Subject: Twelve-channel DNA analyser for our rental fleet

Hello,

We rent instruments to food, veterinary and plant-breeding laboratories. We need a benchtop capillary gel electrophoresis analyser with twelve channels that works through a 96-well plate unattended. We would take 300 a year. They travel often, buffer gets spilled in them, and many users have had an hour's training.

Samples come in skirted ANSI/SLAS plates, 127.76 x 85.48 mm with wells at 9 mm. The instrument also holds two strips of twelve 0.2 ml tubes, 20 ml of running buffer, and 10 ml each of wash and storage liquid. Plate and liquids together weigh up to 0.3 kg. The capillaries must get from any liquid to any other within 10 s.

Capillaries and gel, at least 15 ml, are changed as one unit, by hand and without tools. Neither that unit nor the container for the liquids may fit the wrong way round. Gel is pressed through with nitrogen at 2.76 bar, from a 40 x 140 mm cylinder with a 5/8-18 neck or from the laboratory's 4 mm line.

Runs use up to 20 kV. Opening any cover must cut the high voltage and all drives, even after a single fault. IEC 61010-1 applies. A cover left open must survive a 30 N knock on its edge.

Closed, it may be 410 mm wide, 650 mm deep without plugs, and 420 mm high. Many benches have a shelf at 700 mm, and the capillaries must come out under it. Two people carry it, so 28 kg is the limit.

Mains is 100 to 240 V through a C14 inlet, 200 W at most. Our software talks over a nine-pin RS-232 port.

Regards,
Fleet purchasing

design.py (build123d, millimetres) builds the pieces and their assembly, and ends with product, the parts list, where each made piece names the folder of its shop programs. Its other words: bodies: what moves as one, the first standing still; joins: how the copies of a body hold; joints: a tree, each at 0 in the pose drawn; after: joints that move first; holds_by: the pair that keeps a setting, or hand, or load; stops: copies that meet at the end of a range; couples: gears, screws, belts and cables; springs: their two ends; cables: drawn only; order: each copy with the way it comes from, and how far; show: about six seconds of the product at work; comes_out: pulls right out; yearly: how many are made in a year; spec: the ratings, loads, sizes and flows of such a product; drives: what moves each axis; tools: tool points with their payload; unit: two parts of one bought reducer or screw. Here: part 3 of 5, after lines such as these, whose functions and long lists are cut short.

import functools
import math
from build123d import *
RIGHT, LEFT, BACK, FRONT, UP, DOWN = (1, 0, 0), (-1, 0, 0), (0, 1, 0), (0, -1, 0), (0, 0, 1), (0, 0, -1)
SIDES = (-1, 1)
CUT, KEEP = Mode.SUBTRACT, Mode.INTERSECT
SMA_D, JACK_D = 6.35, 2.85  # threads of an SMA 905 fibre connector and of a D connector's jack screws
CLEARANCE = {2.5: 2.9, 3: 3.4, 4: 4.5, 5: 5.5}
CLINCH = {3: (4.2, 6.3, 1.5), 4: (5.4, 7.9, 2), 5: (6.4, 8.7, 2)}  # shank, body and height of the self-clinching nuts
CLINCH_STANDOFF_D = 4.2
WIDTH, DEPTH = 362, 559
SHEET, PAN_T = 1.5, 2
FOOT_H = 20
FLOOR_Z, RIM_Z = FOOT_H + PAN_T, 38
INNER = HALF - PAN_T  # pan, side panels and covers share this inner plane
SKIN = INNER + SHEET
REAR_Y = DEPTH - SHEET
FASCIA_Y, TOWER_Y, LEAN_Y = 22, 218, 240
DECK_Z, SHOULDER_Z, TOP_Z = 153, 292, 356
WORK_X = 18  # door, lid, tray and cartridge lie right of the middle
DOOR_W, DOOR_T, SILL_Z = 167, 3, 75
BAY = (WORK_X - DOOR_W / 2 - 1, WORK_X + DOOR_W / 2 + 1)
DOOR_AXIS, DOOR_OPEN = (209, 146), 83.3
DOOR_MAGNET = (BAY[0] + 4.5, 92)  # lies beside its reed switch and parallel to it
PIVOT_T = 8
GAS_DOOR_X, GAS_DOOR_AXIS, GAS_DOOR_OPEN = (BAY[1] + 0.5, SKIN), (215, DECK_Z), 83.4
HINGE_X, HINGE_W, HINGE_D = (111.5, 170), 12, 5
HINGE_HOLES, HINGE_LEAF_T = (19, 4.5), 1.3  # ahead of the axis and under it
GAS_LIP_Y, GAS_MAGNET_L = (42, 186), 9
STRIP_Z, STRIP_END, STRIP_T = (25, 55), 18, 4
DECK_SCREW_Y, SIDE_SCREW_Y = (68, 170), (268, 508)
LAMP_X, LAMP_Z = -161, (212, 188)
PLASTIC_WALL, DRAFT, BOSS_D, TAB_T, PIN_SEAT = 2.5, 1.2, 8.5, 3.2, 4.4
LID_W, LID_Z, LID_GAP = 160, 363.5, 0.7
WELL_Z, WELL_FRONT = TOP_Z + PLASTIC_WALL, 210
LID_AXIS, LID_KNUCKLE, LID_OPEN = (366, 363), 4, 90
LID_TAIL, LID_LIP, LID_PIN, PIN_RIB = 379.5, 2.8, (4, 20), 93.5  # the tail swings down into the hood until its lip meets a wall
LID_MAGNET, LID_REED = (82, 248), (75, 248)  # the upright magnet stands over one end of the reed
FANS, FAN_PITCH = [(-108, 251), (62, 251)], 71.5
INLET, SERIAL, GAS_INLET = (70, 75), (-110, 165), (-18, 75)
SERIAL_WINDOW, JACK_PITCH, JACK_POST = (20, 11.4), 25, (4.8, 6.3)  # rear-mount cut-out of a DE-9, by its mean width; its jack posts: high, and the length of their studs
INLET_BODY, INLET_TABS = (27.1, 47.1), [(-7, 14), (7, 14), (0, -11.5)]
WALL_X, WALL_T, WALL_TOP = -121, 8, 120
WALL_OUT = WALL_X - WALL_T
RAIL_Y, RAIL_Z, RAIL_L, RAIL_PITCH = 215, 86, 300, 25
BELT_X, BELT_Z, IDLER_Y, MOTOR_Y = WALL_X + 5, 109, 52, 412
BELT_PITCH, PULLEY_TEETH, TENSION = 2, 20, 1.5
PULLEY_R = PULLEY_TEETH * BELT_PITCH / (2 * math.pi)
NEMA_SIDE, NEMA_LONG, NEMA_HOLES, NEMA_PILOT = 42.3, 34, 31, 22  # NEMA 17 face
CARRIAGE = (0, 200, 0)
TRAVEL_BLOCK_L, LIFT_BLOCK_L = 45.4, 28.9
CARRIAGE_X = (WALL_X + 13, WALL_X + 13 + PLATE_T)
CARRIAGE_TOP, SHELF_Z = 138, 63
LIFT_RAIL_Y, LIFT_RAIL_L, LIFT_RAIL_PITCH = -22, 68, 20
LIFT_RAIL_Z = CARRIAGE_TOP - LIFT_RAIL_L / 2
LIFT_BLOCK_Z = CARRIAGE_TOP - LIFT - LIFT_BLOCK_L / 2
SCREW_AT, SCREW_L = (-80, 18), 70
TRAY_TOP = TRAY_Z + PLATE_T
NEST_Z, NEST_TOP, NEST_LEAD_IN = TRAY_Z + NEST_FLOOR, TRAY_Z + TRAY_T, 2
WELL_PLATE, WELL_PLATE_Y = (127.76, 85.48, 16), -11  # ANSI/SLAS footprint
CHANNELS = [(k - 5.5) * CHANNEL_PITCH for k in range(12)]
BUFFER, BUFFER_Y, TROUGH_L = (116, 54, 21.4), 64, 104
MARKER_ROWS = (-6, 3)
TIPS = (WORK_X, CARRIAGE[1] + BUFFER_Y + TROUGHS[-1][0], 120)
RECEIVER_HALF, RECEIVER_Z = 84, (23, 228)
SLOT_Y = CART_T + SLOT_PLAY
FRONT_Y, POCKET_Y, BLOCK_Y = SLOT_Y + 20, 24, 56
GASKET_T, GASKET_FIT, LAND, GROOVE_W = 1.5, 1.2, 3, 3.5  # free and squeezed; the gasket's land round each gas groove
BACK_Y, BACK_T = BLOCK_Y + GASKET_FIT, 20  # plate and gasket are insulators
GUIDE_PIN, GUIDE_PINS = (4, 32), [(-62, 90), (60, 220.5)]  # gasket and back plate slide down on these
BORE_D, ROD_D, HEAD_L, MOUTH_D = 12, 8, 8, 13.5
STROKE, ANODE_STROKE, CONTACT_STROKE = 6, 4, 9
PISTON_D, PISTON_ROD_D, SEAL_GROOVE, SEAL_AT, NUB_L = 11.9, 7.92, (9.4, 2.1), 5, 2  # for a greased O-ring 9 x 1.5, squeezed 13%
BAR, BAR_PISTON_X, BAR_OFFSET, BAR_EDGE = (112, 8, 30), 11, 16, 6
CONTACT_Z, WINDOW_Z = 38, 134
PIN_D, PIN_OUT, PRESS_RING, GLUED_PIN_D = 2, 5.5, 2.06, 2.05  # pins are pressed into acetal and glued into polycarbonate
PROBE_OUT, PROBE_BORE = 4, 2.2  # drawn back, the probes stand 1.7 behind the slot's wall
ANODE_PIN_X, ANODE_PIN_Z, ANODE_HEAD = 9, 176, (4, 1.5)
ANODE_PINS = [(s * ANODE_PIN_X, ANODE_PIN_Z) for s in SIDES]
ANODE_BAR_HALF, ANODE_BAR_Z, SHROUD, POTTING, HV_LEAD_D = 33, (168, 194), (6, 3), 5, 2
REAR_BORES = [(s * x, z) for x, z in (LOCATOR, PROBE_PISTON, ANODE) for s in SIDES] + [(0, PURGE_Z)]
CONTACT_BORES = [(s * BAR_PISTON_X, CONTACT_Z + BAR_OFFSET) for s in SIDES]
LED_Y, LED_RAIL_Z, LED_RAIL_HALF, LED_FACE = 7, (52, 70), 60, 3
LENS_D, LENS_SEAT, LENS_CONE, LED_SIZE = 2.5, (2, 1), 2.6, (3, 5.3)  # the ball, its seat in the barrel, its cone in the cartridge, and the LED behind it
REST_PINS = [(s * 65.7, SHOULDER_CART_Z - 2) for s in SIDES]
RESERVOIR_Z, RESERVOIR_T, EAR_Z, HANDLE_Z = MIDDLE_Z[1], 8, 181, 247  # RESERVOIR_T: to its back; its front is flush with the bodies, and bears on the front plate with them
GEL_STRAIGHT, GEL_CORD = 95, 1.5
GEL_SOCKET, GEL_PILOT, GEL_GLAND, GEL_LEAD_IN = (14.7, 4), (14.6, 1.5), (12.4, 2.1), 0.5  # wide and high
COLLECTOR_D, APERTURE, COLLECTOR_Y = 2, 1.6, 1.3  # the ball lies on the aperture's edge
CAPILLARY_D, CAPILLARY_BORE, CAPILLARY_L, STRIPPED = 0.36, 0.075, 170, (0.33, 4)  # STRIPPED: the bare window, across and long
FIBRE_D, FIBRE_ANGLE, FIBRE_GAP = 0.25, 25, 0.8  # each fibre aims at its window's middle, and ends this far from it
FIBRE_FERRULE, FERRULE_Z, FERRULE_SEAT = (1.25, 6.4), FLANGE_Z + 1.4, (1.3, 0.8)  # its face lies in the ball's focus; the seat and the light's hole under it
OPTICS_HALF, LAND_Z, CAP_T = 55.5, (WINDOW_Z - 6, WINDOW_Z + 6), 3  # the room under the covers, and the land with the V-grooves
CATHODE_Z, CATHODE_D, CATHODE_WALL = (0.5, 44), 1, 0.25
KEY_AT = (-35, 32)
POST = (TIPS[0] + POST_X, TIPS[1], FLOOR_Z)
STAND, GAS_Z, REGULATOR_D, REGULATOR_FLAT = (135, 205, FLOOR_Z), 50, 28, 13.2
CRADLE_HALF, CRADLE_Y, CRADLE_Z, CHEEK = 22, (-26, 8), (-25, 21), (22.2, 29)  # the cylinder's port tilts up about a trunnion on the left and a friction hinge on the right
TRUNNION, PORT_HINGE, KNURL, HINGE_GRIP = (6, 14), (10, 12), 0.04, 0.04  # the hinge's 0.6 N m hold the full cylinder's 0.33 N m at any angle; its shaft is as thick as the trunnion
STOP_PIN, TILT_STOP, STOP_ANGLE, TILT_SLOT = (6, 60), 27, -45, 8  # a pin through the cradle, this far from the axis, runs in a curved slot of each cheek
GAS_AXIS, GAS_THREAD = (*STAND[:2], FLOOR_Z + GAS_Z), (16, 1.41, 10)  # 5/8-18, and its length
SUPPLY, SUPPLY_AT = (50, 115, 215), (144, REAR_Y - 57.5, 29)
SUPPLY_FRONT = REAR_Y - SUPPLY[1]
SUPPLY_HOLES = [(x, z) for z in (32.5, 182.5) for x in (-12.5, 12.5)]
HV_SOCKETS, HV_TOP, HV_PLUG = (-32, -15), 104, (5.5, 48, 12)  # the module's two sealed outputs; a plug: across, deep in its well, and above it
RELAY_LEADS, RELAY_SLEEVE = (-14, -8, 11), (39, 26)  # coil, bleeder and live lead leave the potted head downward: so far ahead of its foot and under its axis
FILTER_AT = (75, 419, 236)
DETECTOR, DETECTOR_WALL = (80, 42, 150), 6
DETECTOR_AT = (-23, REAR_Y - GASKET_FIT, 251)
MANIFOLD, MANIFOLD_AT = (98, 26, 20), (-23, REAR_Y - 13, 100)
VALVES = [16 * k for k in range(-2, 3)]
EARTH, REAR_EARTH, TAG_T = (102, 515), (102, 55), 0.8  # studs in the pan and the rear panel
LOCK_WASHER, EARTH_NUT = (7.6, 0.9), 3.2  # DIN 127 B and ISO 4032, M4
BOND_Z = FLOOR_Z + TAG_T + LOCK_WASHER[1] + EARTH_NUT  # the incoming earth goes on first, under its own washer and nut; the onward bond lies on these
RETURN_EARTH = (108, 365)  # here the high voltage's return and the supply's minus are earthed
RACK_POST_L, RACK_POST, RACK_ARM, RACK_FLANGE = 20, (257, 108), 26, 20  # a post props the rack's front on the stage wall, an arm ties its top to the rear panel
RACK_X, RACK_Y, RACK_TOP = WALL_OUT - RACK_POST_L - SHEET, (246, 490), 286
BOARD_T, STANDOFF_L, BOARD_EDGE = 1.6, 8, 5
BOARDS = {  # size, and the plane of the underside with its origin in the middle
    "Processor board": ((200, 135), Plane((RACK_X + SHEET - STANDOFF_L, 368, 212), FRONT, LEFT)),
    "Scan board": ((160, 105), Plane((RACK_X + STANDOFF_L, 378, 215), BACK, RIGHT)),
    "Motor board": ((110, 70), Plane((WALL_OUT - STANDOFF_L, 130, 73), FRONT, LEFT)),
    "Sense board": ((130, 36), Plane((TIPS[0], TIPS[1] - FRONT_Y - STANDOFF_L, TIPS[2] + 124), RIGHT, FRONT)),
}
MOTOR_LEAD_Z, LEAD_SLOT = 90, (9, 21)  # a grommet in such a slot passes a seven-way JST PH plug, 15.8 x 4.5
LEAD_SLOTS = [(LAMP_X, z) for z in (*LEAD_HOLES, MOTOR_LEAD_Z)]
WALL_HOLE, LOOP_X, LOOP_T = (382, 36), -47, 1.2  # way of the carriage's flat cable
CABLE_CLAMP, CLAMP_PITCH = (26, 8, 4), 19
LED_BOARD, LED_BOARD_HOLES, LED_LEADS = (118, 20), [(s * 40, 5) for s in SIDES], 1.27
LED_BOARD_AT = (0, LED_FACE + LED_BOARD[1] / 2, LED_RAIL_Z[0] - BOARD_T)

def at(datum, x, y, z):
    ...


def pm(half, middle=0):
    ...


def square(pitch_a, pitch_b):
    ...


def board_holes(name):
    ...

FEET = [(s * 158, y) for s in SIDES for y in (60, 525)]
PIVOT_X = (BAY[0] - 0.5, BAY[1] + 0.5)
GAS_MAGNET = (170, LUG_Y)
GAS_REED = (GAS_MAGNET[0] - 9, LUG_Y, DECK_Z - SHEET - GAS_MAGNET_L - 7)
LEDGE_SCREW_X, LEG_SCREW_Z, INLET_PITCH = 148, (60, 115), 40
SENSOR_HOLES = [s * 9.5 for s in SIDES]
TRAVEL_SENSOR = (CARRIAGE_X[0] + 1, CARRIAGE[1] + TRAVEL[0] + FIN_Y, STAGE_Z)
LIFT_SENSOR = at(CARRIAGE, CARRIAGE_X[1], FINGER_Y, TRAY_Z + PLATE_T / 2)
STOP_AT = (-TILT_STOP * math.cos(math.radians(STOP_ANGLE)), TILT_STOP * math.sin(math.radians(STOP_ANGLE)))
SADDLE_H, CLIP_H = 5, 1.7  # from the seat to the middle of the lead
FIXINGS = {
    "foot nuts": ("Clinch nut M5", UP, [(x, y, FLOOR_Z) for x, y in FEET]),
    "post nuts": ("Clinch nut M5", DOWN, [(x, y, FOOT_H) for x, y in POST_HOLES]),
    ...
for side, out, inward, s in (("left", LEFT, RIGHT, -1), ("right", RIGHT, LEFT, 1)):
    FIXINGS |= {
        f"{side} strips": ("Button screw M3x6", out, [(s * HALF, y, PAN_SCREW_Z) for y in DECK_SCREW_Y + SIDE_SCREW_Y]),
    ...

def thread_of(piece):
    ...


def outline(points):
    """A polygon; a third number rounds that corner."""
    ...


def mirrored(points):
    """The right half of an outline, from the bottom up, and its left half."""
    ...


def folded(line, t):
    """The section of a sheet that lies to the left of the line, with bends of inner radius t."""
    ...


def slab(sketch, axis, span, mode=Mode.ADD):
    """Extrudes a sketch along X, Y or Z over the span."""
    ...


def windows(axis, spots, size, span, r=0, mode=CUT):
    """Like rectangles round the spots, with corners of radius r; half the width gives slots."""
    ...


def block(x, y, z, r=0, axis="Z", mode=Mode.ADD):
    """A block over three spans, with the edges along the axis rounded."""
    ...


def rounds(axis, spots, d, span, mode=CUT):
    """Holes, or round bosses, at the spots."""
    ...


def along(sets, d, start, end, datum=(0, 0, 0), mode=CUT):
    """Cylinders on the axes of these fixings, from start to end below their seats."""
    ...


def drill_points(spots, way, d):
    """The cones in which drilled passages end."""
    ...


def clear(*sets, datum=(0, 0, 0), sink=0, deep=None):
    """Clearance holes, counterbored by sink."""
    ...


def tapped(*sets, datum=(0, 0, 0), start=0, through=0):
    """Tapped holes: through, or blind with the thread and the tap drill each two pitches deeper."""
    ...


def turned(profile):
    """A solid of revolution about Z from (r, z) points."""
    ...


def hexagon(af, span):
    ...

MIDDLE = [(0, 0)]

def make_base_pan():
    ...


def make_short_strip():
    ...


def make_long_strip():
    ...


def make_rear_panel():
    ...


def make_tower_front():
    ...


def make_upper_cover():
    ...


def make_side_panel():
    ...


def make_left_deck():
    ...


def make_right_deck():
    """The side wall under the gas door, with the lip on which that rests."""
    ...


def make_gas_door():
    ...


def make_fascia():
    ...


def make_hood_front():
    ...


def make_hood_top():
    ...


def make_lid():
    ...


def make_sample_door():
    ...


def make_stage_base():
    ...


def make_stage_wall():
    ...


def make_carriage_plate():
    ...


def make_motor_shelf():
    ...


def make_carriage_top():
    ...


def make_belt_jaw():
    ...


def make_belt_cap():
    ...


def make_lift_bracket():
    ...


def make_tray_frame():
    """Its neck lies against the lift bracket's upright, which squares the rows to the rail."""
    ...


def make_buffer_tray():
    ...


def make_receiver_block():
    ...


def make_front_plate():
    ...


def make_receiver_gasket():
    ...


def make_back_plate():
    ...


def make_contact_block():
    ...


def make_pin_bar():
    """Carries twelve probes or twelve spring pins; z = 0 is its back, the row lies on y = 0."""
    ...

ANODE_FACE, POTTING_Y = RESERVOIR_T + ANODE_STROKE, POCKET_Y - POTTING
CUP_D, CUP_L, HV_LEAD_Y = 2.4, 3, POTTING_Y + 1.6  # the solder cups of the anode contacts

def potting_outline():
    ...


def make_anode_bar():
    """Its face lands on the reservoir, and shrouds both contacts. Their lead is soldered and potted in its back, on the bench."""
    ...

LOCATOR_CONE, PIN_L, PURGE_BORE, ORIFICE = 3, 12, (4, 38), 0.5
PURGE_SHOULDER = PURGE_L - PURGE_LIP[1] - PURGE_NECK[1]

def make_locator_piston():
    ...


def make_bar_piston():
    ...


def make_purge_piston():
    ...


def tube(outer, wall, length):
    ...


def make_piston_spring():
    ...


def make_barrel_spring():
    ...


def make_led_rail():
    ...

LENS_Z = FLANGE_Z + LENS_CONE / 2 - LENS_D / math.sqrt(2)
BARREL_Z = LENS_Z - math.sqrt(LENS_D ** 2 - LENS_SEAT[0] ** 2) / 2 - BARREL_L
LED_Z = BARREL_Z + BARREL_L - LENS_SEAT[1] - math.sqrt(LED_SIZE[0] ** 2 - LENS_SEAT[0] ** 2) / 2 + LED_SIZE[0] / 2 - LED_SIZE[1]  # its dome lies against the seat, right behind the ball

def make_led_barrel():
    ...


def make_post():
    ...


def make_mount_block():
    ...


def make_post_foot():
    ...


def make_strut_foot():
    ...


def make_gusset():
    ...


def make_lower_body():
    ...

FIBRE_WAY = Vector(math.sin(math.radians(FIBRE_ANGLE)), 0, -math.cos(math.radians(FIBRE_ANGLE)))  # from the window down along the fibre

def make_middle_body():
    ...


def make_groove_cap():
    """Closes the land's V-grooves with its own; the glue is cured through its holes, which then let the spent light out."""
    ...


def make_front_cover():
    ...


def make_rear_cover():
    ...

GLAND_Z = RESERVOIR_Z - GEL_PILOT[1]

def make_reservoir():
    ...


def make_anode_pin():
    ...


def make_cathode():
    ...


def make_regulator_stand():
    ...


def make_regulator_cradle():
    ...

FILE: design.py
def make_valve_manifold():
    with BuildPart() as part:
        block(pm(MANIFOLD[0] / 2), pm(MANIFOLD[1] / 2), (0, MANIFOLD[2]))
        rounds("X", [(3.5, 6)], 4.2, pm(MANIFOLD[0] / 2))  # gallery
        for s in SIDES:
            rounds("X", [(3.5, 6)], 5, (s * (MANIFOLD[0] / 2 - 6), s * MANIFOLD[0] / 2))
        rounds("Z", [(x, 3.5) for x in VALVES], 2, (6, MANIFOLD[2]))
        rounds("Z", [(x, -3.5) for x in VALVES], 2, (8, MANIFOLD[2]))
        tapped("valve barbs", datum=MANIFOLD_AT, through=6)
        along(["valve barbs"], 4.2, 0, 11, MANIFOLD_AT)
        drill_points([(x, 11 - MANIFOLD[1] / 2, 8) for x in VALVES], BACK, 4.2)
        tapped("valves", "manifold", datum=MANIFOLD_AT)
    return part.part


LIGHT_Z, FILTER = 20, (12.5, 2)


def detector_room(span):
    half, high = DETECTOR[0] / 2 - 5, DETECTOR[2] / 2 - 5
    slab(outline(mirrored([(half - 7, -high, 6.5), (half - 7, 13 - high, 2), (half, 20 - high, 6.5), (half, high - 20, 6.5), (half - 7, high - 13, 2), (half - 7, high, 6.5)])), "Y", span, CUT)


def make_detector_housing():
    floor = DETECTOR_WALL - DETECTOR[1]
    with BuildPart() as housing:
        block(pm(DETECTOR[0] / 2), (-DETECTOR[1], 0), pm(DETECTOR[2] / 2), 3, "Y")
        detector_room((floor, 0))
        rounds("Y", [(0, LIGHT_Z)], SMA_D, (-DETECTOR[1], 0))  # tapped for the SMA 905 socket
        rounds("Y", [(0, LIGHT_Z)], FILTER[0] + 0.1, (floor - FILTER[1], 0))
        rounds("Z", [(0, -20)], 6, (-DETECTOR[2] / 2, 10 - DETECTOR[2] / 2))  # for the lead's grommet
        clear("photomultiplier", datum=DETECTOR_AT)
        tapped("detector", datum=DETECTOR_AT)
    return housing.part


def make_detector_gasket():
    with BuildPart() as gasket:
        block(pm(DETECTOR[0] / 2), (0, GASKET_T), pm(DETECTOR[2] / 2), 3, "Y")
        detector_room((0, GASKET_T))
        clear("detector", datum=DETECTOR_AT)
    return gasket.part


def make_supply_bracket():
    x, y, top = FILTER_AT
    face, right = SUPPLY_FRONT, SUPPLY_AT[0] + SUPPLY[0] / 2
    with BuildPart() as bracket:
        slab(outline([(x - 22, top - 30, 3), (x + 45, 136, 3), (right, 136, 3), (right, top - 6, 3), (x + 22, top - 6), (x + 22, top - 2 * SHEET), (x - 22, top - 2 * SHEET)]), "Y", (face - SHEET, face))
        slab(folded([(face, top - 8), (face, top), (y - 20, top)], SHEET), "X", pm(22, x))
        rounds("Z", [(x, y)], 20.4, (top - SHEET, top))
        along(["relay studs"], 3, -SHEET, 0)
        clear("supply bracket")
    return bracket.part


def make_board_rack():
    front, rear = RACK_Y
    face, edge, arm, low = RACK_X + SHEET, RACK_X - RACK_FLANGE, RACK_TOP - RACK_ARM, FLOOR_Z + 11
    with BuildPart() as rack:
        slab(folded([(edge, FLOOR_Z), (face, FLOOR_Z), (face, RACK_TOP)], SHEET), "Y", RACK_Y)
        block((RACK_X - 25, face), pm(27, MOTOR_Y), (0, BELT_Z + 27), 5, "X", CUT)  # straddles the travel motor
        block((RACK_X, face), (front, front + 5), (low - 3, RACK_TOP), mode=CUT)
        slab(folded([(edge, front), (face, front), (face, front + 10)], SHEET), "Z", (low, RACK_TOP))  # front flange, down to the foot
        slab(outline([(rear, arm - 18), (rear + 18, arm, 10), (REAR_Y - 5, arm), (REAR_Y - 5, RACK_TOP), (rear, RACK_TOP)]), "X", (RACK_X, face))
        slab(folded([(face, REAR_Y - 10), (face, REAR_Y), (edge, REAR_Y)], SHEET), "Z", (arm, RACK_TOP))  # the arm's tab
        windows("X", [(rear - 11, 215)], (14, 50), (RACK_X, face), 7)  # cable way
        windows("Y", LEAD_SLOTS, LEAD_SLOT, (front, front + SHEET), LEAD_SLOT[0] / 2)
        along(["Processor board posts", "Scan board posts"], CLINCH_STANDOFF_D, -SHEET, 0)
        along(["rack nut"], CLINCH[4][0], 0, SHEET)
        clear("rack", "rack prop")
    return rack.part


def bare_board(size, holes):
    with BuildPart() as board:
        windows("Z", MIDDLE, size, (0, BOARD_T), mode=Mode.ADD)
        rounds("Z", holes, 3.2, (0, BOARD_T))
    return board.part


def make_processor_board():
    return bare_board(BOARDS["Processor board"][0], board_holes("Processor board"))


def make_scan_board():
    return bare_board(BOARDS["Scan board"][0], board_holes("Scan board"))


def make_motor_board():
    return bare_board(BOARDS["Motor board"][0], board_holes("Motor board"))


def make_sense_board():
    return bare_board(BOARDS["Sense board"][0], board_holes("Sense board"))


def make_led_board():
    return bare_board(LED_BOARD, LED_BOARD_HOLES)


# Bought parts
HEADS = {"Cap": {2.5: (4.5, 2.5, 2), 3: (5.5, 3, 2.5), 4: (7, 4, 3), 5: (8.5, 5, 4)}, "Button": {3: (5.7, 1.65, 2), 4: (7.6, 2.2, 2.5), 5: (9.5, 2.75, 3)},
         "Countersunk": {4: (8.96, 2.48, 2.5)}, "Set": {3: (3, 0, 1.5), 5: (5, 0, 2.5)}}  # across, high, key
STANDARDS = {"Cap": "ISO4762", "Button": "ISO7380", "Countersunk": "ISO10642", "Set": "ISO4026"}


def make_screw(piece):
    kind, (d, length) = piece.split()[0], thread_of(piece)
    (across, high, key), r = HEADS[kind][d], d / 2
    head = {"Cap": [(r, 0), (across / 2, 0), (across / 2, 0.9 * high), (across / 2 - 0.1 * high, high)],
            "Button": [(r, 0), (across / 2, 0), (across / 2, 0.15 * high), (0.4 * across, 0.62 * high), (0.65 * key, high)],
            "Countersunk": [(r, -high), (across / 2, 0)], "Set": [(r, 0)]}[kind]
    with BuildPart() as screw:
        add(turned([(0, -length), (0.76 * r, -length), (r, 0.24 * r - length), *head, (0, head[-1][1])]))
        with BuildSketch(Plane.XY.offset(head[-1][1])):
            RegularPolygon(key / 2, 6, major_radius=False)
        extrude(amount=-0.35 * d, mode=CUT)
    return screw.part


def make_nut(d, af, high):
    with BuildPart() as nut:
        hexagon(af, (0, high))
        rounds("Z", MIDDLE, d, (0, high))
    return nut.part


def make_clinch_nut(d):
    shank, body, high = CLINCH[d]
    return turned([(d / 2, -0.9), (shank / 2, -0.9), (shank / 2, 0), (body / 2, 0), (body / 2, high), (d / 2, high)])


def make_lock_nut():
    with BuildPart() as nut:
        add(make_nut(4, 7, 3.2))
        add(turned([(2, 3.2), (3.3, 3.2), (3.3, 4.4), (2.8, 5), (2, 5)]))
    return nut.part


def make_rod(d, length):
    return turned([(0, 0), (0.4 * d, 0), (d / 2, 0.1 * d), (d / 2, length - 0.1 * d), (0.4 * d, length), (0, length)])


def make_lid_pin():
    """The ridges of its outer half are drawn as a cone."""
    r, length = LID_PIN[0] / 2, LID_PIN[1]
    return turned([(0, 0), (r - 0.4, 0), (r, 0.5), (r, length / 2), (r + 0.045, length / 2 + 3), (r + 0.045, length - 0.3), (r - 0.3, length), (0, length)])


def make_disc(d, high):
    return turned([(0, 0), (d / 2, 0), (d / 2, high), (0, high)])


def make_insert(length):
    return turned([(1.5, -length), (2, -length), (2, 0), (1.5, 0)])


def make_o_ring(bore, cord):
    with BuildPart() as ring:
        Torus((bore + cord) / 2, cord / 2)
    return ring.part


def make_reservoir_seal():
    """A round O-ring as it lies on its oblong spigot."""
    with BuildSketch() as way:
        SlotCenterToCenter(GEL_STRAIGHT, (GEL_SOCKET[0] + GEL_GLAND[0]) / 2)
    with BuildPart() as ring:
        path = way.sketch.wire()
        with BuildSketch(Plane(path @ 0, z_dir=path % 0)):
            Circle(GEL_CORD / 2)
        sweep(path=path)
    return ring.part


def make_capillary():
    r, bore, bare, (low, high) = CAPILLARY_D / 2, CAPILLARY_BORE / 2, STRIPPED[0] / 2, pm(STRIPPED[1] / 2, WINDOW_Z)
    return turned([(bore, 0), (r, 0), (r, low), (bare, low), (bare, high), (r, high), (r, CAPILLARY_L), (bore, CAPILLARY_L)])


def make_excitation_fibre():
    """As it lies: from its ferrule, in bends of 16 radius or more, to its V-groove."""
    window, start = Vector(0, 0, WINDOW_Z), Vector(0, LED_Y, FERRULE_Z + FIBRE_FERRULE[1])
    edge = window + FIBRE_WAY * ((LAND_Z[0] - WINDOW_Z) / FIBRE_WAY.Z)
    reach = (edge - start).length / 3
    with BuildPart() as fibre:
        with BuildLine() as way:
            Bezier(start, start + Vector(UP) * reach, edge + FIBRE_WAY * reach, edge)
            Line(edge, window + FIBRE_WAY * FIBRE_GAP)
        with BuildSketch(Plane(start)):
            Circle(FIBRE_D / 2)
        sweep(path=way.wire())
        rounds("Z", [(0, LED_Y)], FIBRE_FERRULE[0], (FERRULE_Z, start.Z), Mode.ADD)
    return fibre.part


def make_led():
    r, high = LED_SIZE[0] / 2, LED_SIZE[1]
    with BuildPart() as led:
        rounds("Z", MIDDLE, LED_SIZE[0], (0, high - r), Mode.ADD)
        with Locations((0, 0, high - r)):
            Sphere(r)
    return led.part


def make_ball_lens(d):
    with BuildPart() as lens:
        Sphere(d / 2)
    return lens.part


def make_standoff(d, af, high, stud, deep):
    with BuildPart() as post:
        hexagon(af, (0, high))
        rounds("Z", MIDDLE, d, (-stud, 0), Mode.ADD)
        rounds("Z", MIDDLE, d, (high - deep, high))
    return post.part


def make_lock_washer():
    with BuildPart() as washer:
        add(tube(LOCK_WASHER[0], 1.5, LOCK_WASHER[1]))
        with Locations(Location((LOCK_WASHER[0] / 2, 0, LOCK_WASHER[1] / 2), (30, 0, 0))):
            Box(LOCK_WASHER[0] / 2, 0.3, 4, mode=CUT)
    return washer.part


def make_port_hinge_shaft():
    """z = 0 is the cheek's inner face. The knurl of its end in the cradle is drawn plain."""
    r, ridge, end = TRUNNION[0] / 2, (TRUNNION[0] + KNURL) / 2, -7.5
    return turned([(0, end), (r - 0.4, end), (ridge, end + 0.6), (ridge, -0.2), (r, 0), (r, PORT_HINGE[1] - 1.1), (0, PORT_HINGE[1] - 1.1)])


def make_port_hinge():
    """The spring band in its barrel grips the shaft; band and knurl are drawn plain."""
    (d, length), bore, seat = PORT_HINGE, (TRUNNION[0] - HINGE_GRIP) / 2, CHEEK[1] - CHEEK[0]
    return turned([(bore, 0), (d / 2 - 0.4, 0), ((d + KNURL) / 2, 0.6), ((d + KNURL) / 2, seat), (d / 2 + 1, seat), (d / 2 + 1, length, 0.5), (0, length), (0, length - 1), (bore, length - 1)])


def make_hose_barb(piece):
    length = thread_of(piece)[1]
    with BuildPart() as barb:
        add(turned([(0, -length), (2.5, -length), (2.5, 0), (1.4, 3), (1.4, 7), (1.8, 7), (1.3, 11), (0, 11)]))
        hexagon(7, (0, 3))
        rounds("Z", MIDDLE, 1.8, (-length, 11))
    return barb.part


def make_foot():
    return turned([(2.65, 0), (2.65, -3.4), (5.5, -3.4), (5.5, -FOOT_H), (10.5, -FOOT_H, 1.5), (12.5, 0)])


def make_travel_buffer():
    return turned([(0, -6), (1.5, -6), (1.5, 0), (3.5, 0), (3.5, 7, 0.8), (0, 7)])


def rail_section(width, high, play=0):
    w, waist = width / 2 + play, width * 0.41 + play
    return outline(mirrored([(w, -play), (w, 0.45 * high), (waist, 0.58 * high), (waist, 0.68 * high), (w, 0.8 * high), (w, high + play)]))


def make_rail(width, high, length, pitch, sink):
    count = int((length - 10) // pitch) + 1
    spots = [((k - (count - 1) / 2) * pitch, 0) for k in range(count)]
    with BuildPart() as rail:
        slab(rail_section(width, high), "X", pm(length / 2))
        rounds("Z", spots, 3.5, (0, high))
        rounds("Z", spots, 6, (high - sink, high))
    return rail.part


def make_rail_block(rail, width, z, length, holes, deep):
    with BuildPart() as part:
        block(pm(length / 2 - 5), pm(width / 2), z)
        block(pm(length / 2), pm(width / 2 - 0.4), (z[0], z[1] - 0.5))  # end caps with wipers
        slab(rail_section(*rail, 0.08), "X", pm(length / 2), CUT)
        rounds("Z", square(*holes), 3, (z[1] - deep, z[1]))
    return part.part

def make_stepper(shaft):
    half = NEMA_SIDE / 2
    with BuildPart() as motor:
        for span, corner in (((-8, 0), 4), ((9 - NEMA_LONG, -8), 6), ((-NEMA_LONG, 9 - NEMA_LONG), 4)):
            slab(outline(mirrored([(half - corner, -half), (half, corner - half), (half, half - corner), (half - corner, half)])), "Z", span)
        rounds("Z", MIDDLE, NEMA_PILOT, (0, 2), Mode.ADD)
        block(pm(8), (-half - 5, -half), (1 - NEMA_LONG, 8 - NEMA_LONG))  # keyed plug
        rounds("Z", MIDDLE, shaft + 0.1, (4 - NEMA_LONG, 2))
        rounds("Z", square(NEMA_HOLES, NEMA_HOLES), 3, (-4.5, 0))
    return motor.part


def make_travel_shaft():
    with BuildPart() as shaft:
        rounds("Z", MIDDLE, 5, (4.1 - NEMA_LONG, 24), Mode.ADD)
        block((2, 3), pm(3), (9, 24), mode=CUT)
    return shaft.part


def make_lift_screw():
    return turned([(0, 4.1 - NEMA_LONG), (4, 4.1 - NEMA_LONG), (4, SCREW_L - 0.8), (3.2, SCREW_L), (0, SCREW_L)])


def make_lift_nut():
    with BuildPart() as nut:
        add(turned([(4, -10), (5.1, -10), (5.1, 0), (11, 0), (11, 3.5), (5.1, 3.5), (5.1, 5), (4, 5)]))
        with PolarLocations(8, 4):
            Cylinder(1.75, 10, mode=CUT)
    return nut.part


def toothed_wheel(flange, bore, hub):
    """A 20-tooth wheel for a 6 mm belt, with the middle of its teeth on z = 0."""
    tip = PULLEY_R - 0.254
    with BuildPart() as wheel:
        rounds("Z", MIDDLE, 2 * tip, pm(3.5), Mode.ADD)
        with PolarLocations(tip, PULLEY_TEETH):
            Box(1.5, 1.2, 7, mode=CUT)
        rounds("Z", MIDDLE, flange, (-4.3, -3.5), Mode.ADD)
        rounds("Z", MIDDLE, flange, (3.5, 4.3 + hub), Mode.ADD)
        rounds("Z", MIDDLE, bore, pm(20))
    return wheel.part


def make_pulley():
    with BuildPart() as pulley:
        add(toothed_wheel(16, 5, 7))
        rounds("X", [(0, 8)], 3, (0, 9))
    return pulley.part


def make_idler_wheel():
    return toothed_wheel(18, 8.1, 0)


def make_idler_sleeve():
    return turned([(2.55, -5), (4, -5), (4, 5), (2.55, 5)])


def make_belt():
    """Endless, drawn without its teeth from tooth tips to back."""
    with BuildPart() as belt:
        for r, mode in ((PULLEY_R + 0.38, Mode.ADD), (PULLEY_R - 0.96, CUT)):
            windows("Z", [((MOTOR_Y - IDLER_Y) / 2, 0)], (MOTOR_Y - IDLER_Y + 2 * r, 2 * r), pm(3), r, mode)
        rounds("Z", [(0, 0), (MOTOR_Y - IDLER_Y, 0)], 2 * (PULLEY_R - 0.254), pm(3))
    return belt.part


def make_home_sensor():
    with BuildPart() as sensor:
        block(pm(12.5), pm(3.2), (0, 3), 1.5)
        windows("Z", [(s * 4.5, 0) for s in SIDES], (4, 6.4), (3, 11), mode=Mode.ADD)
        rounds("Z", [(x, 0) for x in SENSOR_HOLES], 3.2, (0, 3))
    return sensor.part


def make_well_plate():
    spots = [(x, y) for x in CHANNELS for y in CHANNELS[2:-2]]
    with BuildPart() as plate:
        windows("Z", MIDDLE, WELL_PLATE[:2], (0, 2.5), 3.2, Mode.ADD)
        windows("Z", MIDDLE, (124, 82), (2.5, WELL_PLATE[2]), 2, Mode.ADD)
        add([Solid.make_cone(1.1, 2.75, WELL_PLATE[2] - 1.4, Plane((x, y, 1.4))) for x, y in spots], mode=CUT)
    return plate.part


def make_tube_strip():
    with BuildPart() as tubes:
        block(pm(53.5), pm(3.9), (0, 1), 3)
        add([Pos(x, 0) * turned([(0, -20.5), (1.4, -20.5), (3.05, -10), (3.05, 0), (0, 0)]) for x in CHANNELS])
        add([Pos(x, 0) * turned([(0, -20), (1, -20), (2.6, -10), (2.6, 1), (0, 1)]) for x in CHANNELS], mode=CUT)
    return tubes.part


PIN_SHANK = [(0, -PIN_L), (PIN_D / 2, -PIN_L), (PIN_D / 2, -6.3), (PRESS_RING / 2, -6), (PRESS_RING / 2, -2.3), (PIN_D / 2, -2)]


def make_spring_pin():
    """Its plunger stands 1 further out until it meets the electrode; it is drawn at its working length."""
    return turned([*PIN_SHANK, (PIN_D / 2, 0), (0.6, 0), (0.6, PIN_OUT - 0.3), (0.3, PIN_OUT), (0, PIN_OUT)])


def make_probe():
    """Its collar stops on the bar's back."""
    r, back = PIN_D / 2, -BAR[1]
    return turned([*PIN_SHANK[:2], (r, back - 1), (r + 0.5, back - 1), (r + 0.5, back), (r, back), *PIN_SHANK[2:], (r, PROBE_OUT - 0.6), (0.4, PROBE_OUT), (0, PROBE_OUT)])


def make_anode_contact():
    """z = 0 is the face of its collar. It is drawn at its working length."""
    r, barrel, tip = PIN_D / 2, POTTING_Y - ANODE_FACE - SHROUD[1], POTTING_Y - ANODE_FACE - ANODE_HEAD[1]
    return turned([(0, -CUP_L), (CUP_D / 2, -CUP_L), (CUP_D / 2, 0), (r, 0), (r, barrel), (0.6, barrel), (0.6, tip - 0.3), (0.3, tip), (0, tip)])


def make_potting():
    with BuildPart() as resin:
        slab(potting_outline(), "Y", (POTTING_Y, POCKET_Y))
        rounds("Y", ANODE_PINS, CUP_D, (POTTING_Y, POTTING_Y + CUP_L))
        rounds("X", [(HV_LEAD_Y, ANODE_PIN_Z)], HV_LEAD_D + 0.1, (-ANODE_PIN_X, ANODE_BAR_HALF))
    return resin.part


def make_key_socket():
    with BuildPart() as socket:
        block(pm(21), pm(6), (0, 2), 3)
        block(pm(13), pm(6), (2, 9), 1)
        block(pm(9.05), pm(2.05), (1, 9), mode=CUT)
        rounds("Z", [(s * 17, 0) for s in SIDES], 3.2, (0, 2))
    return socket.part


def make_key():
    with BuildPart() as key:
        slab(outline(mirrored([(9, 0), (9, 23, 8.9)])), "Y", pm(2))
        rounds("Y", [(0, 18.5)], 3, pm(2))
        windows("Y", [(1.9 * (k - 3.5), 4) for k in range(8)], (1, 6), (-2, -1.5))  # contacts
        slab(outline(mirrored([(6, 12), (6, 21, 5.9)])), "Y", (-2, -1.5), CUT)
    return key.part


def make_pivot_block():
    with BuildPart() as part:
        block((0, 22), pm(6), pm(PIVOT_T / 2), 1)
        rounds("X", MIDDLE, 4, (-14, 0), Mode.ADD)
        rounds("Z", [(16, 0)], 3.2, (4, 5.3), Mode.ADD)
        rounds("Z", [(7.5, 0)], 3, pm(4))
    return part.part


def make_pivot_leaf():
    with BuildPart() as leaf:
        slab(outline([(-22, 1), (-4, 1), (-4, -4, 3.9), (4, -4, 3.9), (4, 4), (-22, 4)]), "X", pm(10))
        rounds("X", MIDDLE, 4.04, pm(10))
    return leaf.part


def make_gas_hinge():
    """The half on the tower: middle knuckle, pin, and a tapped leaf."""
    back, down = TOWER_Y - GAS_DOOR_AXIS[0], HINGE_HOLES[1]
    with BuildPart() as hinge:
        rounds("X", MIDDLE, HINGE_D, pm(HINGE_W / 4 - 0.1), Mode.ADD)
        rounds("X", MIDDLE, 2, pm(HINGE_W / 2), Mode.ADD)
        block(pm(HINGE_W / 4 - 0.1), (back - 2, back), (-down - 3, 0))
        rounds("Y", [(0, -down)], 3, (back - 2, back))
    return hinge.part


def make_gas_hinge_leaf():
    r, under = HINGE_D / 2, (-SHEET - HINGE_LEAF_T, -SHEET)
    with BuildPart() as leaf:
        block(pm(HINGE_W / 2), (-HINGE_HOLES[0] - 4, -0.5), under)
        rounds("X", MIDDLE, HINGE_D, pm(HINGE_W / 2), Mode.ADD)
        block(pm(HINGE_W / 4), pm(r + 1), pm(r + 1), mode=CUT)
        rounds("X", MIDDLE, 2.04, pm(HINGE_W / 2))
        rounds("Z", [(0, -HINGE_HOLES[0])], 3.2, under)
    return leaf.part


def make_gas_magnet():
    return turned([(1.5, 0), (1.5, -5.5), (0, -5.5), (0, -GAS_MAGNET_L), (4.5, -GAS_MAGNET_L), (4.5, 0)])


def make_reed_switch():
    with BuildPart() as switch:
        block(pm(11.5), pm(3), (-6, 0), 1)
    return switch.part


def make_lamp():
    return turned([(0, -18), (4, -18), (4, 0), (5, 0), (5, 1), (4.5, 1.5), (3.5, 1.5), (2.5, 2.6), (0, 3)])


def make_fan_frame():
    with BuildPart() as frame:
        for span in ((0, 4), (21, 25)):
            windows("Z", MIDDLE, (80, 80), span, 3.5, Mode.ADD)
        rounds("Z", MIDDLE, 79.6, (0, 25), Mode.ADD)
        rounds("Z", MIDDLE, 76.4, (0, 25))
        for size in ((78, 4), (4, 78)):
            windows("Z", MIDDLE, size, (0, 3), mode=Mode.ADD)
        rounds("Z", MIDDLE, 35, (0, 3), Mode.ADD)
        rounds("Z", MIDDLE, 3, (3, 15), Mode.ADD)
        rounds("Z", square(FAN_PITCH, FAN_PITCH), 4.3, (0, 25))
    return frame.part


def make_fan_rotor():
    with BuildPart() as rotor:
        add(turned([(1.54, 3.1), (17.5, 3.1), (17.5, 24, 1.5), (0, 24), (0, 15.1), (1.54, 15.1)]))
        with PolarLocations(24.5, 7):
            with Locations((0, 0, 14)):
                Box(22, 24, 1.2, rotation=(42, 0, 0))
    return rotor.part


def make_mains_inlet():
    with BuildPart() as inlet:
        slab(outline(mirrored([(15.5, -25.5, 2), (25, 0, 8), (15.5, 25.5, 2)])), "Z", (0, 3))
        windows("Z", MIDDLE, INLET_BODY, (-24, 0), 2.3, Mode.ADD)
        slab(outline(mirrored([(12.3, -21.8), (12.3, -10.2), (7.3, -5.2)])), "Z", (-13.5, 3), CUT)
        windows("Z", [(-7, -15.5), (7, -15.5), (0, -11.5)], (2, 4), (-14, 1.5), mode=Mode.ADD)
        slab(outline([(-9, 3), (9, 3), (9, 6), (0, 4), (-9, 3.5)]), "Y", (8, 20))  # rocker
        windows("Z", [(0, 0.3)], (23, 7), (3, 3.6), mode=Mode.ADD)  # fuse drawer
        windows("Z", INLET_TABS, (0.8, 4.8), (-32, -24), mode=Mode.ADD)
        rounds("Z", [(x, 0) for x in pm(INLET_PITCH / 2)], 3.4, (0, 3))
    return inlet.part


BOOT_L = 48


def make_inlet_boot():
    """Drawn as moulded: it is stretched 6% over the inlet's body."""
    w, h = (size - 1.6 for size in INLET_BODY)
    with BuildPart() as boot:
        windows("Z", MIDDLE, (w + 4, h + 4), (-BOOT_L, -11), 3.5, Mode.ADD)
        windows("Z", MIDDLE, (w, h), (2 - BOOT_L, -11), 1.5)
        rounds("Z", INLET_TABS, 2.5, (-BOOT_L, 0))
    return boot.part


def make_terminal_cover():
    h = SUPPLY[2]
    with BuildPart() as cover:
        block((-21, -5), pm(47), (h + 1, h + 14))
        block((-20, -6), pm(46), (h, h + 13), mode=CUT)
        block((-21, -20), pm(44.5), (h, h + 9.6), mode=CUT)  # the wires pass under this skirt
    return cover.part


def make_gas_fitting():
    with BuildPart() as fitting:
        add(turned([(0, -20), (4.5, -20), (4.5, -14), (6, -14), (6, 0), (4, 3), (4, 5), (4.8, 5), (4.8, 6), (0, 6)]))
        hexagon(14, (0, 3))
        rounds("Z", MIDDLE, 4.1, (-20, -10))
        rounds("Z", MIDDLE, 4.1, (-6, 6))
    return fitting.part


def make_serial_socket():
    with BuildPart() as socket:
        block(pm(15.5), pm(6.2), (-5.5, 0), 1)
        block(pm(9.5), pm(5), (-12, -5.5))
        slab(outline(mirrored([(7, -3.9, 2), (8.3, 3.9, 2)])), "Z", (0, 6))
        rounds("Z", [(2.77 * k, 1.42) for k in range(-2, 3)] + [(2.77 * (k + 0.5), -1.42) for k in range(-2, 2)], 1.1, (1, 6))
        rounds("Z", [(x, 0) for x in pm(JACK_PITCH / 2)], JACK_D, (-5.5, 0))
    return socket.part


def make_power_supply():
    w, d, h = SUPPLY
    with BuildPart() as supply:
        block(pm(w / 2), pm(d / 2), (0, h))
        block((-20, -6), pm(46), (h, h + 7))
        windows("Z", [(-13, 10 * k - 45) for k in range(10)], (14, 1), (h + 7, h + 13), mode=Mode.ADD)  # terminal barriers
        for r, count in ((14, 6), (24, 10)):  # vents of its own fan
            rounds("X", [(r * math.cos(2 * math.pi * k / count), 55 + r * math.sin(2 * math.pi * k / count)) for k in range(count)], 8, (w / 2 - 2, w / 2))
        for s in SIDES:
            rounds("Y", SUPPLY_HOLES, 4, (s * (d / 2 - 6), s * d / 2))
    return supply.part


def make_hv_module():
    with BuildPart() as module:
        block(pm(19), pm(40), (0, 96), 2)
        block(pm(19), pm(52), (0, 2), 2)
        rounds("Z", [(0, y) for y in HV_SOCKETS], 11, (96, HV_TOP), Mode.ADD)
        rounds("Z", [(0, y) for y in HV_SOCKETS], HV_PLUG[0], (HV_TOP - HV_PLUG[1], HV_TOP))
        rounds("Z", [(0, s * 46) for s in SIDES], 4.5, (0, 2))
    return module.part


def make_hv_plug():
    """Moulded onto its lead; it fills its well, and is slim enough for the receiver's lead hole."""
    d, deep, high = HV_PLUG
    return turned([(0, -deep), (d / 2 - 0.8, -deep), (d / 2, 2 - deep), (d / 2, high - 4), (HV_LEAD_D / 2 + 0.5, high), (0, high)])


def make_hv_relay():
    """Contacts, bleeder and the joints of its flying leads lie in the potting."""
    ahead, under = RELAY_SLEEVE
    with BuildPart() as relay:
        add(turned([(0, 0), (20, 0), (20, 45, 2), (0, 45)]))
        windows("Z", MIDDLE, (16, 62), (0, 2), 8, Mode.ADD)
        block(pm(17), (-20, 0), pm(6, ahead), 2, "Y")
        rounds("Y", [(x, ahead) for x in RELAY_LEADS], 5, (-under, -20), Mode.ADD)
        rounds("Z", [(0, s * 26) for s in SIDES], 3.4, (0, 2))
    return relay.part


def make_gas_cylinder():
    return turned([(0, -GAS_THREAD[2]), (8, -GAS_THREAD[2]), (8, 6), (20, 26, 12), (20, 130, 19), (0, 130)])


def make_gas_regulator():
    r = REGULATOR_D / 2 - 0.03
    with BuildPart() as regulator:
        add(turned([(0, -40), (2, -40), (2, -32), (r - 1, -32), (r, -31), (r, 0), (17, 0), (17, 18), (8, 18), (8, 7), (0, 7)]))
        block(pm(r), (REGULATOR_FLAT, r), (-16, -4), mode=CUT)  # spanner flat, on which the set screw bears
    return regulator.part


def make_filter_regulator():
    with BuildPart() as unit:
        add(turned([(0, -85), (9, -85), (13, -75), (13, -42), (17, -42), (17, -SHEET), (10, -SHEET), (10, 8), (9, 8), (9, 30, 2), (0, 30)]))
        rounds("X", [(0, -22)], 4, pm(27), Mode.ADD)
        rounds("Z", [(22, 0)], 3.9, (-34, -22), Mode.ADD)  # branch of the inlet's tee
    return unit.part


def make_valve():
    with BuildPart() as valve:
        block(pm(7.5), pm(13), (0, 11))
        block(pm(7.5), pm(6.5), (11, 38), 1)
        rounds("Z", [(0, s * 9.5) for s in SIDES], 2.7, (0, 11))
    return valve.part


def make_pressure_sensor():
    with BuildPart() as sensor:
        add(turned([(0, -4), (2.5, -4), (2.5, 0), (5, 0), (5, 24), (0, 24)]))
        hexagon(10, (0, 5))
    return sensor.part


def make_photomultiplier():
    """A side-on tube on its socket; y = 0 is the socket's mounting face."""
    with BuildPart() as unit:
        block(pm(16), (0, 32), (-58, -26), 2)
        add(Pos(0, 16) * turned([(0, -26), (14.25, -26), (14.25, 56, 8), (0, 56)]))
        rounds("Y", [(s * 10, -42) for s in SIDES], 3, (0, 6))
    return unit.part


SMA_FERRULE, SMA_SOCKET, FERRULE_L = (3.17, 9.7), (-3.5, 6.2), 24  # SMA 905: the ferrule, and the socket's two ends from the housing's face


def make_fibre_socket():
    with BuildPart() as socket:
        rounds("Z", MIDDLE, SMA_D, SMA_SOCKET, Mode.ADD)
        hexagon(9.5, (0, 1.5))
        rounds("Z", MIDDLE, SMA_FERRULE[0] + 0.03, SMA_SOCKET)
    return socket.part


def make_ferrule():
    r, seat = SMA_FERRULE[0] / 2, SMA_SOCKET[1]
    tip = seat - SMA_FERRULE[1]
    return turned([(0, tip), (r - 0.3, tip), (r, tip + 0.3), (r, seat), (2.6, seat), (2.6, 8), (2, 8), (2, 10), (2.6, 10), (2, FERRULE_L), (0, FERRULE_L)])


def make_ferrule_nut():
    """It turns on the ferrule, and passes the receiver's window with it."""
    with BuildPart() as nut:
        hexagon(8, (2, 9.2))
        rounds("Z", MIDDLE, SMA_D, (2, 8))
        rounds("Z", MIDDLE, 4.1, (8, 9.2))
    return nut.part


def make_slot_grommet():
    with BuildPart() as grommet:
        for more, span, mode in ((2, (-1.2, SHEET + 1.2), Mode.ADD), (4, (0, SHEET), CUT), (0, (0, SHEET), Mode.ADD), (-2, (-1.2, SHEET + 1.2), CUT)):
            windows("Z", MIDDLE, [size + more for size in LEAD_SLOT], span, (LEAD_SLOT[0] + more) / 2, mode)
    return grommet.part


def make_wire_saddle():
    with BuildPart() as saddle:
        block(pm(7), pm(7), (0, 1), 2)
        block(pm(4.2), pm(2), (1, SADDLE_H + 4.2))
        block(pm(3), pm(2), pm(3, SADDLE_H), 1, "Y", CUT)
        block(pm(0.3), pm(2), (SADDLE_H, SADDLE_H + 4.2), mode=CUT)  # the lead snaps in here
    return saddle.part


def make_grommet(hole, wall):
    bore, lip = hole / 2 - 1, hole / 2 + 1
    return turned([(bore, -1.2), (hole / 2, -1.2), (lip, 0), (hole / 2, 0), (hole / 2, wall), (lip, wall), (lip, wall + 1.2, 0.5), (bore, wall + 1.2)])


TRIM_L = 264


def make_edge_trim():
    with BuildPart() as trim:
        block(pm(2.2), pm(TRIM_L / 2), (-6, 3.4), 1.5, "Y")
        block(pm(SHEET / 2 - 0.1), pm(TRIM_L / 2), (-6, 0), mode=CUT)
    return trim.part


def make_cable_clip():
    with BuildPart() as clip:
        block(pm(10), pm(8), (0, 1), 2)
        block(pm(8), pm(4), (1, 3.6))
        block((-6, 8), pm(4), (1, 2.4), mode=CUT)
    return clip.part


def make_cable_clamp():
    with BuildPart() as clamp:
        windows("Z", MIDDLE, CABLE_CLAMP[:2], (0, CABLE_CLAMP[2]), 2, Mode.ADD)
        block(pm(5), pm(CABLE_CLAMP[1]), (0, LOOP_T), mode=CUT)
        rounds("Z", [(x, 0) for x in pm(CLAMP_PITCH / 2)], CLEARANCE[3], (0, CABLE_CLAMP[2]))
    return clamp.part


def make_earth_tag():
    with BuildPart() as tag:
        rounds("Z", MIDDLE, 9, (0, TAG_T), Mode.ADD)
        block((-16, 0), pm(2), (0, TAG_T))
        block((-16, -8), pm(2), (0, 4))
        rounds("Z", MIDDLE, 4.3, (0, 1))
    return tag.part


def place(point=(0, 0, 0), z=UP, x=None):
    return Location(Plane(point, x or (BACK if abs(z[0]) > 0.5 else RIGHT), z))


def fitted(piece, shape=None):
    """Every copy of a screw, nut or fitting, on its seat."""
    shape = shape or make_screw(piece)
    return [place(seat, way) * shape for kind, way, spots in FIXINGS.values() if kind == piece for seat in spots]


def copies(places, shape):
    return [where * shape for where in places]


def holder_places(holders):
    return [place(seat, way, Vector(lead_way).cross(Vector(way))) for seat, way, lead_way in holders]


def bore_place(k, ahead=0):
    """The k-th piston's place: locators, probe bar, anodes and purge from behind, then the contact bar from the front."""
    (x, z), s = (REAR_BORES + CONTACT_BORES)[k], 1 if k < len(REAR_BORES) else -1
    return place(at(TIPS, x, s * (BLOCK_Y - ahead), z), FRONT if s > 0 else BACK)


def channel_places(y, z, way=UP):
    return [place(at(TIPS, x, y, z), way) for x in CHANNELS]


PISTONS = ["Locator piston-1", "Locator piston-2", "Bar piston-1", "Bar piston-2", "Bar piston-3", "Bar piston-4", "Purge piston-1", "Bar piston-5", "Bar piston-6"]
CASE, ON_CARRIAGE, ON_RECEIVER = Location(), Location(CARRIAGE), Location(TIPS)
TRAVEL_MOTOR = place((WALL_OUT, MOTOR_Y, BELT_Z), RIGHT)
LIFT_MOTOR = Location(at(CARRIAGE, *SCREW_AT, SHELF_Z))
IDLER = place((BELT_X, IDLER_Y, BELT_Z), RIGHT)
BAR_FACE = POCKET_Y - BAR[1]
CONTACT_PIN_Y = CATHODE_D / 2 + CONTACT_STROKE + PIN_OUT
FAN_PLACES = [place((x, REAR_Y, z), FRONT) for x, z in FANS]
HINGE_PLACES = [Location((x, *GAS_DOOR_AXIS)) for x in HINGE_X]
INLET_PLACE = place((INLET[0], DEPTH, INLET[1]), BACK, LEFT)
PORT_HINGE_PLACE = place(at(GAS_AXIS, CHEEK[0], 0, 0), RIGHT)
FIBRE_PORT = place(at(DETECTOR_AT, 0, -DETECTOR[1], LIGHT_Z), FRONT)
GAS_REED_PLACE = place(GAS_REED, (0, -math.tan(math.radians(DRAFT / 2)), -1))
TAG_PLACES = [place((*EARTH, FLOOR_Z), UP, RIGHT), place((*EARTH, BOND_Z), UP, FRONT),
              *(place((REAR_EARTH[0], REAR_Y - k * TAG_T, REAR_EARTH[1]), FRONT, way) for k, way in enumerate((UP, DOWN))),
              *(place((*RETURN_EARTH, FLOOR_Z + k * TAG_T), UP, way) for k, way in enumerate((BACK, FRONT, LEFT)))]

if __name__ == "__main__":
    assembly = Compound(children=[
        CASE * make_base_pan(),  # Base pan-1
        *copies([Location((x, sum(DECK_SCREW_Y) / 2, 0)) for x in pm(INNER - STRIP_T / 2)], make_short_strip()),  # Short strip
        *copies([Location((x, sum(SIDE_SCREW_Y) / 2, 0)) for x in pm(INNER - STRIP_T / 2)], make_long_strip()),  # Long strip
        *copies([Location((x, y, FOOT_H)) for x, y in FEET], make_foot()),  # Foot
        CASE * make_rear_panel(),  # Rear panel-1
        CASE * make_tower_front(),  # Tower front-1
        CASE * make_upper_cover(),  # Upper cover-1
        *copies([place((s * SKIN, sum(SIDE_SCREW_Y) / 2, 0), UP, (s, 0, 0)) for s in SIDES], make_side_panel()),  # Side panel
        CASE * make_left_deck(),  # Left deck-1
        CASE * make_right_deck(),  # Right deck-1
        CASE * make_gas_door(),  # Gas door-1
        *copies(HINGE_PLACES, make_gas_hinge()),  # Gas hinge
        *copies(HINGE_PLACES, make_gas_hinge_leaf()),  # Gas hinge leaf
        Location((*GAS_MAGNET, DECK_Z - SHEET)) * make_gas_magnet(),  # Gas door magnet-1
        CASE * make_fascia(),  # Fascia-1
        CASE * make_hood_front(),  # Hood front-1
        CASE * make_hood_top(),  # Hood top-1
        CASE * make_lid(),  # Lid-1
        *copies([place((WORK_X + s * (LID_W / 2 - 5), *LID_AXIS), (s, 0, 0)) for s in SIDES], make_lid_pin()),  # Lid pin
        CASE * make_sample_door(),  # Sample door-1
        *copies([place((x, *DOOR_AXIS), (0, 0, -s), (s, 0, 0)) for s, x in zip(SIDES, PIVOT_X)], make_pivot_block()),  # Pivot block
        *copies([Location((x - s * 11.5, *DOOR_AXIS)) for s, x in zip(SIDES, PIVOT_X)], make_pivot_leaf()),  # Pivot leaf
        place((*DOOR_MAGNET, DECK_Z - DOOR_T), UP, BACK) * make_reed_switch(),  # Door magnet-1
        Location((*LID_MAGNET, WELL_Z + 1)) * make_disc(6, 3),  # Lid magnet-1
        *copies([place((BAY[0] - 5, DOOR_MAGNET[1], DECK_Z - SHEET), UP, BACK), Location((*LID_REED, TOP_Z)), GAS_REED_PLACE], make_reed_switch()),  # Interlock switch
        place((LAMP_X, TOWER_Y, LAMP_Z[0]), FRONT) * make_lamp(),  # Power lamp-1
        place((LAMP_X, TOWER_Y, LAMP_Z[1]), FRONT) * make_lamp(),  # High voltage lamp-1
        *copies([place((LAMP_X, TOWER_Y + SHEET, z), BACK) for z in LAMP_Z], make_nut(8, 10, 2)),  # Lamp nut
        CASE * make_stage_base(),  # Stage base-1
        CASE * make_stage_wall(),  # Stage wall-1
        place((WALL_X, RAIL_Y, RAIL_Z), RIGHT) * make_rail(12, 8, RAIL_L, RAIL_PITCH, 4.5),  # Travel rail-1
        place((WALL_X, CARRIAGE[1], RAIL_Z), RIGHT) * make_rail_block((12, 8), 27, (3, 13), TRAVEL_BLOCK_L, (20, 20), 3.5),  # Travel block-1
        TRAVEL_MOTOR * make_stepper(5),  # Travel motor-1
        TRAVEL_MOTOR * make_travel_shaft(),  # Travel shaft-1
        place((BELT_X, MOTOR_Y, BELT_Z), RIGHT) * make_pulley(),  # Timing pulley-1
        IDLER * make_idler_sleeve(),  # Idler sleeve-1
        IDLER * make_idler_wheel(),  # Idler wheel-1
        IDLER * make_belt(),  # Belt-1
        *copies([Location(TRAVEL_SENSOR), place(LIFT_SENSOR, RIGHT)], make_home_sensor()),  # Home sensor
        ON_CARRIAGE * make_carriage_plate(),  # Carriage plate-1
        ON_CARRIAGE * make_motor_shelf(),  # Motor shelf-1
        ON_CARRIAGE * make_carriage_top(),  # Carriage top-1
        ON_CARRIAGE * make_belt_jaw(),  # Belt jaw-1
        ON_CARRIAGE * make_belt_cap(),  # Belt cap-1
        place(at(CARRIAGE, CARRIAGE_X[1], LIFT_RAIL_Y, LIFT_RAIL_Z), RIGHT, UP) * make_rail(9, 6.5, LIFT_RAIL_L, LIFT_RAIL_PITCH, 3.5),  # Lift rail-1
        place(at(CARRIAGE, CARRIAGE_X[1], LIFT_RAIL_Y, LIFT_BLOCK_Z), RIGHT, UP) * make_rail_block((9, 6.5), 20, (2, 10), LIFT_BLOCK_L, (10, 15), 3),  # Lift block-1
        LIFT_MOTOR * make_stepper(8),  # Lift motor-1
        LIFT_MOTOR * make_lift_screw(),  # Lift screw-1
        Location(at(CARRIAGE, *SCREW_AT, TRAY_TOP)) * make_lift_nut(),  # Lift nut-1
        ON_CARRIAGE * make_lift_bracket(),  # Lift bracket-1
        ON_CARRIAGE * make_tray_frame(),  # Tray frame-1
        Location(at(CARRIAGE, WORK_X, WELL_PLATE_Y, NEST_Z)) * make_well_plate(),  # Well plate-1
        Location(at(CARRIAGE, WORK_X, BUFFER_Y, NEST_Z)) * make_buffer_tray(),  # Buffer tray-1
        *copies([Location(at(CARRIAGE, WORK_X, BUFFER_Y + y, NEST_Z + BUFFER[2])) for y in MARKER_ROWS], make_tube_strip()),  # Marker strip
        ON_RECEIVER * make_receiver_block(),  # Receiver block-1
        ON_RECEIVER * make_front_plate(),  # Front plate-1
        ON_RECEIVER * make_receiver_gasket(),  # Receiver gasket-1
        ON_RECEIVER * make_back_plate(),  # Back plate-1
        ON_RECEIVER * make_contact_block(),  # Contact block-1
        *copies([place(at(TIPS, x, SLOT_Y + 8, z), FRONT) for x, z in REST_PINS], make_rod(4, 32)),  # Rest pin
        *copies([place(at(TIPS, x, BACK_Y + BACK_T, z), FRONT) for x, z in GUIDE_PINS], make_rod(*GUIDE_PIN)),  # Guide pin
        *copies(map(bore_place, (0, 1)), make_locator_piston()),  # Locator piston
        *copies(map(bore_place, (2, 3, 4, 5, 7, 8)), make_bar_piston()),  # Bar piston
        bore_place(6) * make_purge_piston(),  # Purge piston-1
        *copies([bore_place(k, SEAL_AT) for k in range(len(PISTONS))], make_o_ring(9, 1.5)),  # Piston seal
        *copies([bore_place(k, HEAD_L) for k in range(len(PISTONS))], make_piston_spring()),  # Piston spring
        bore_place(6, PURGE_SHOULDER + 0.75) * make_o_ring(3, 1.5),  # Purge seal-1
        *copies([place(at(TIPS, 0, POCKET_Y, WINDOW_Z), FRONT, LEFT), place(at(TIPS, 0, -POCKET_Y, CONTACT_Z), BACK, LEFT)], make_pin_bar()),  # Pin bar
        *copies(channel_places(BAR_FACE, WINDOW_Z, FRONT), make_probe()),  # Probe
        *copies(channel_places(-CONTACT_PIN_Y, CONTACT_Z, BACK), make_spring_pin()),  # Spring pin
        ON_RECEIVER * make_anode_bar(),  # Anode bar-1
        *copies([place(at(TIPS, x, POTTING_Y, z), FRONT) for x, z in ANODE_PINS], make_anode_contact()),  # Anode contact
        ON_RECEIVER * make_potting(),  # Potting-1
        ON_RECEIVER * make_led_rail(),  # LED rail-1
        *copies(channel_places(LED_Y, BARREL_Z), make_led_barrel()),  # LED barrel
        *copies(channel_places(LED_Y, LED_RAIL_Z[0]), make_barrel_spring()),  # Barrel spring
        *copies(channel_places(LED_Y, LENS_Z), make_ball_lens(LENS_D)),  # Ball lens
        *copies(channel_places(LED_Y, LED_Z), make_led()),  # LED
        Location(at(TIPS, *LED_BOARD_AT)) * make_led_board(),  # LED board-1
        Location(at(TIPS, *KEY_AT, RECEIVER_Z[1])) * make_key_socket(),  # Key socket-1
        Location(at(TIPS, *KEY_AT, RECEIVER_Z[1] + 1)) * make_key(),  # Memory key-1
        ON_RECEIVER * make_mount_block(),  # Mount block-1
        Location(POST) * make_post(),  # Post-1
        Location(POST) * make_post_foot(),  # Post foot-1
        CASE * make_strut_foot(),  # Strut foot-1
        CASE * make_gusset(),  # Gusset-1
        ON_RECEIVER * make_lower_body(),  # Lower body-1
        ON_RECEIVER * make_middle_body(),  # Middle body-1
        ON_RECEIVER * make_groove_cap(),  # Groove cap-1
        ON_RECEIVER * make_front_cover(),  # Front cover-1
        ON_RECEIVER * make_rear_cover(),  # Rear cover-1
        *copies(channel_places(COLLECTOR_Y, WINDOW_Z), make_ball_lens(COLLECTOR_D)),  # Collecting lens
        Location(at(TIPS, 0, 0, GLAND_Z - GEL_CORD / 2)) * make_reservoir_seal(),  # Reservoir seal-1
        ON_RECEIVER * make_reservoir(),  # Reservoir-1
        *copies([place(at(TIPS, x, RESERVOIR_T + ANODE_HEAD[1], z), FRONT) for x, z in ANODE_PINS], make_anode_pin()),  # Anode pin
        *copies(channel_places(0, CATHODE_Z[0]), make_cathode()),  # Cathode
        *copies(channel_places(0, 0), make_capillary()),  # Capillary
        *copies(channel_places(0, 0), make_excitation_fibre()),  # Excitation fibre
        Location(STAND) * make_regulator_stand(),  # Regulator stand-1

        Location(GAS_AXIS) * make_regulator_cradle(),  # Regulator cradle-1
        place(at(GAS_AXIS, -CHEEK[1], 0, 0), RIGHT) * make_rod(*TRUNNION),  # Trunnion-1
        PORT_HINGE_PLACE * make_port_hinge(),  # Port hinge-1
        PORT_HINGE_PLACE * make_port_hinge_shaft(),  # Port hinge shaft-1
        place(at(GAS_AXIS, -STOP_PIN[1] / 2, *STOP_AT), RIGHT) * make_rod(*STOP_PIN),  # Stop pin-1
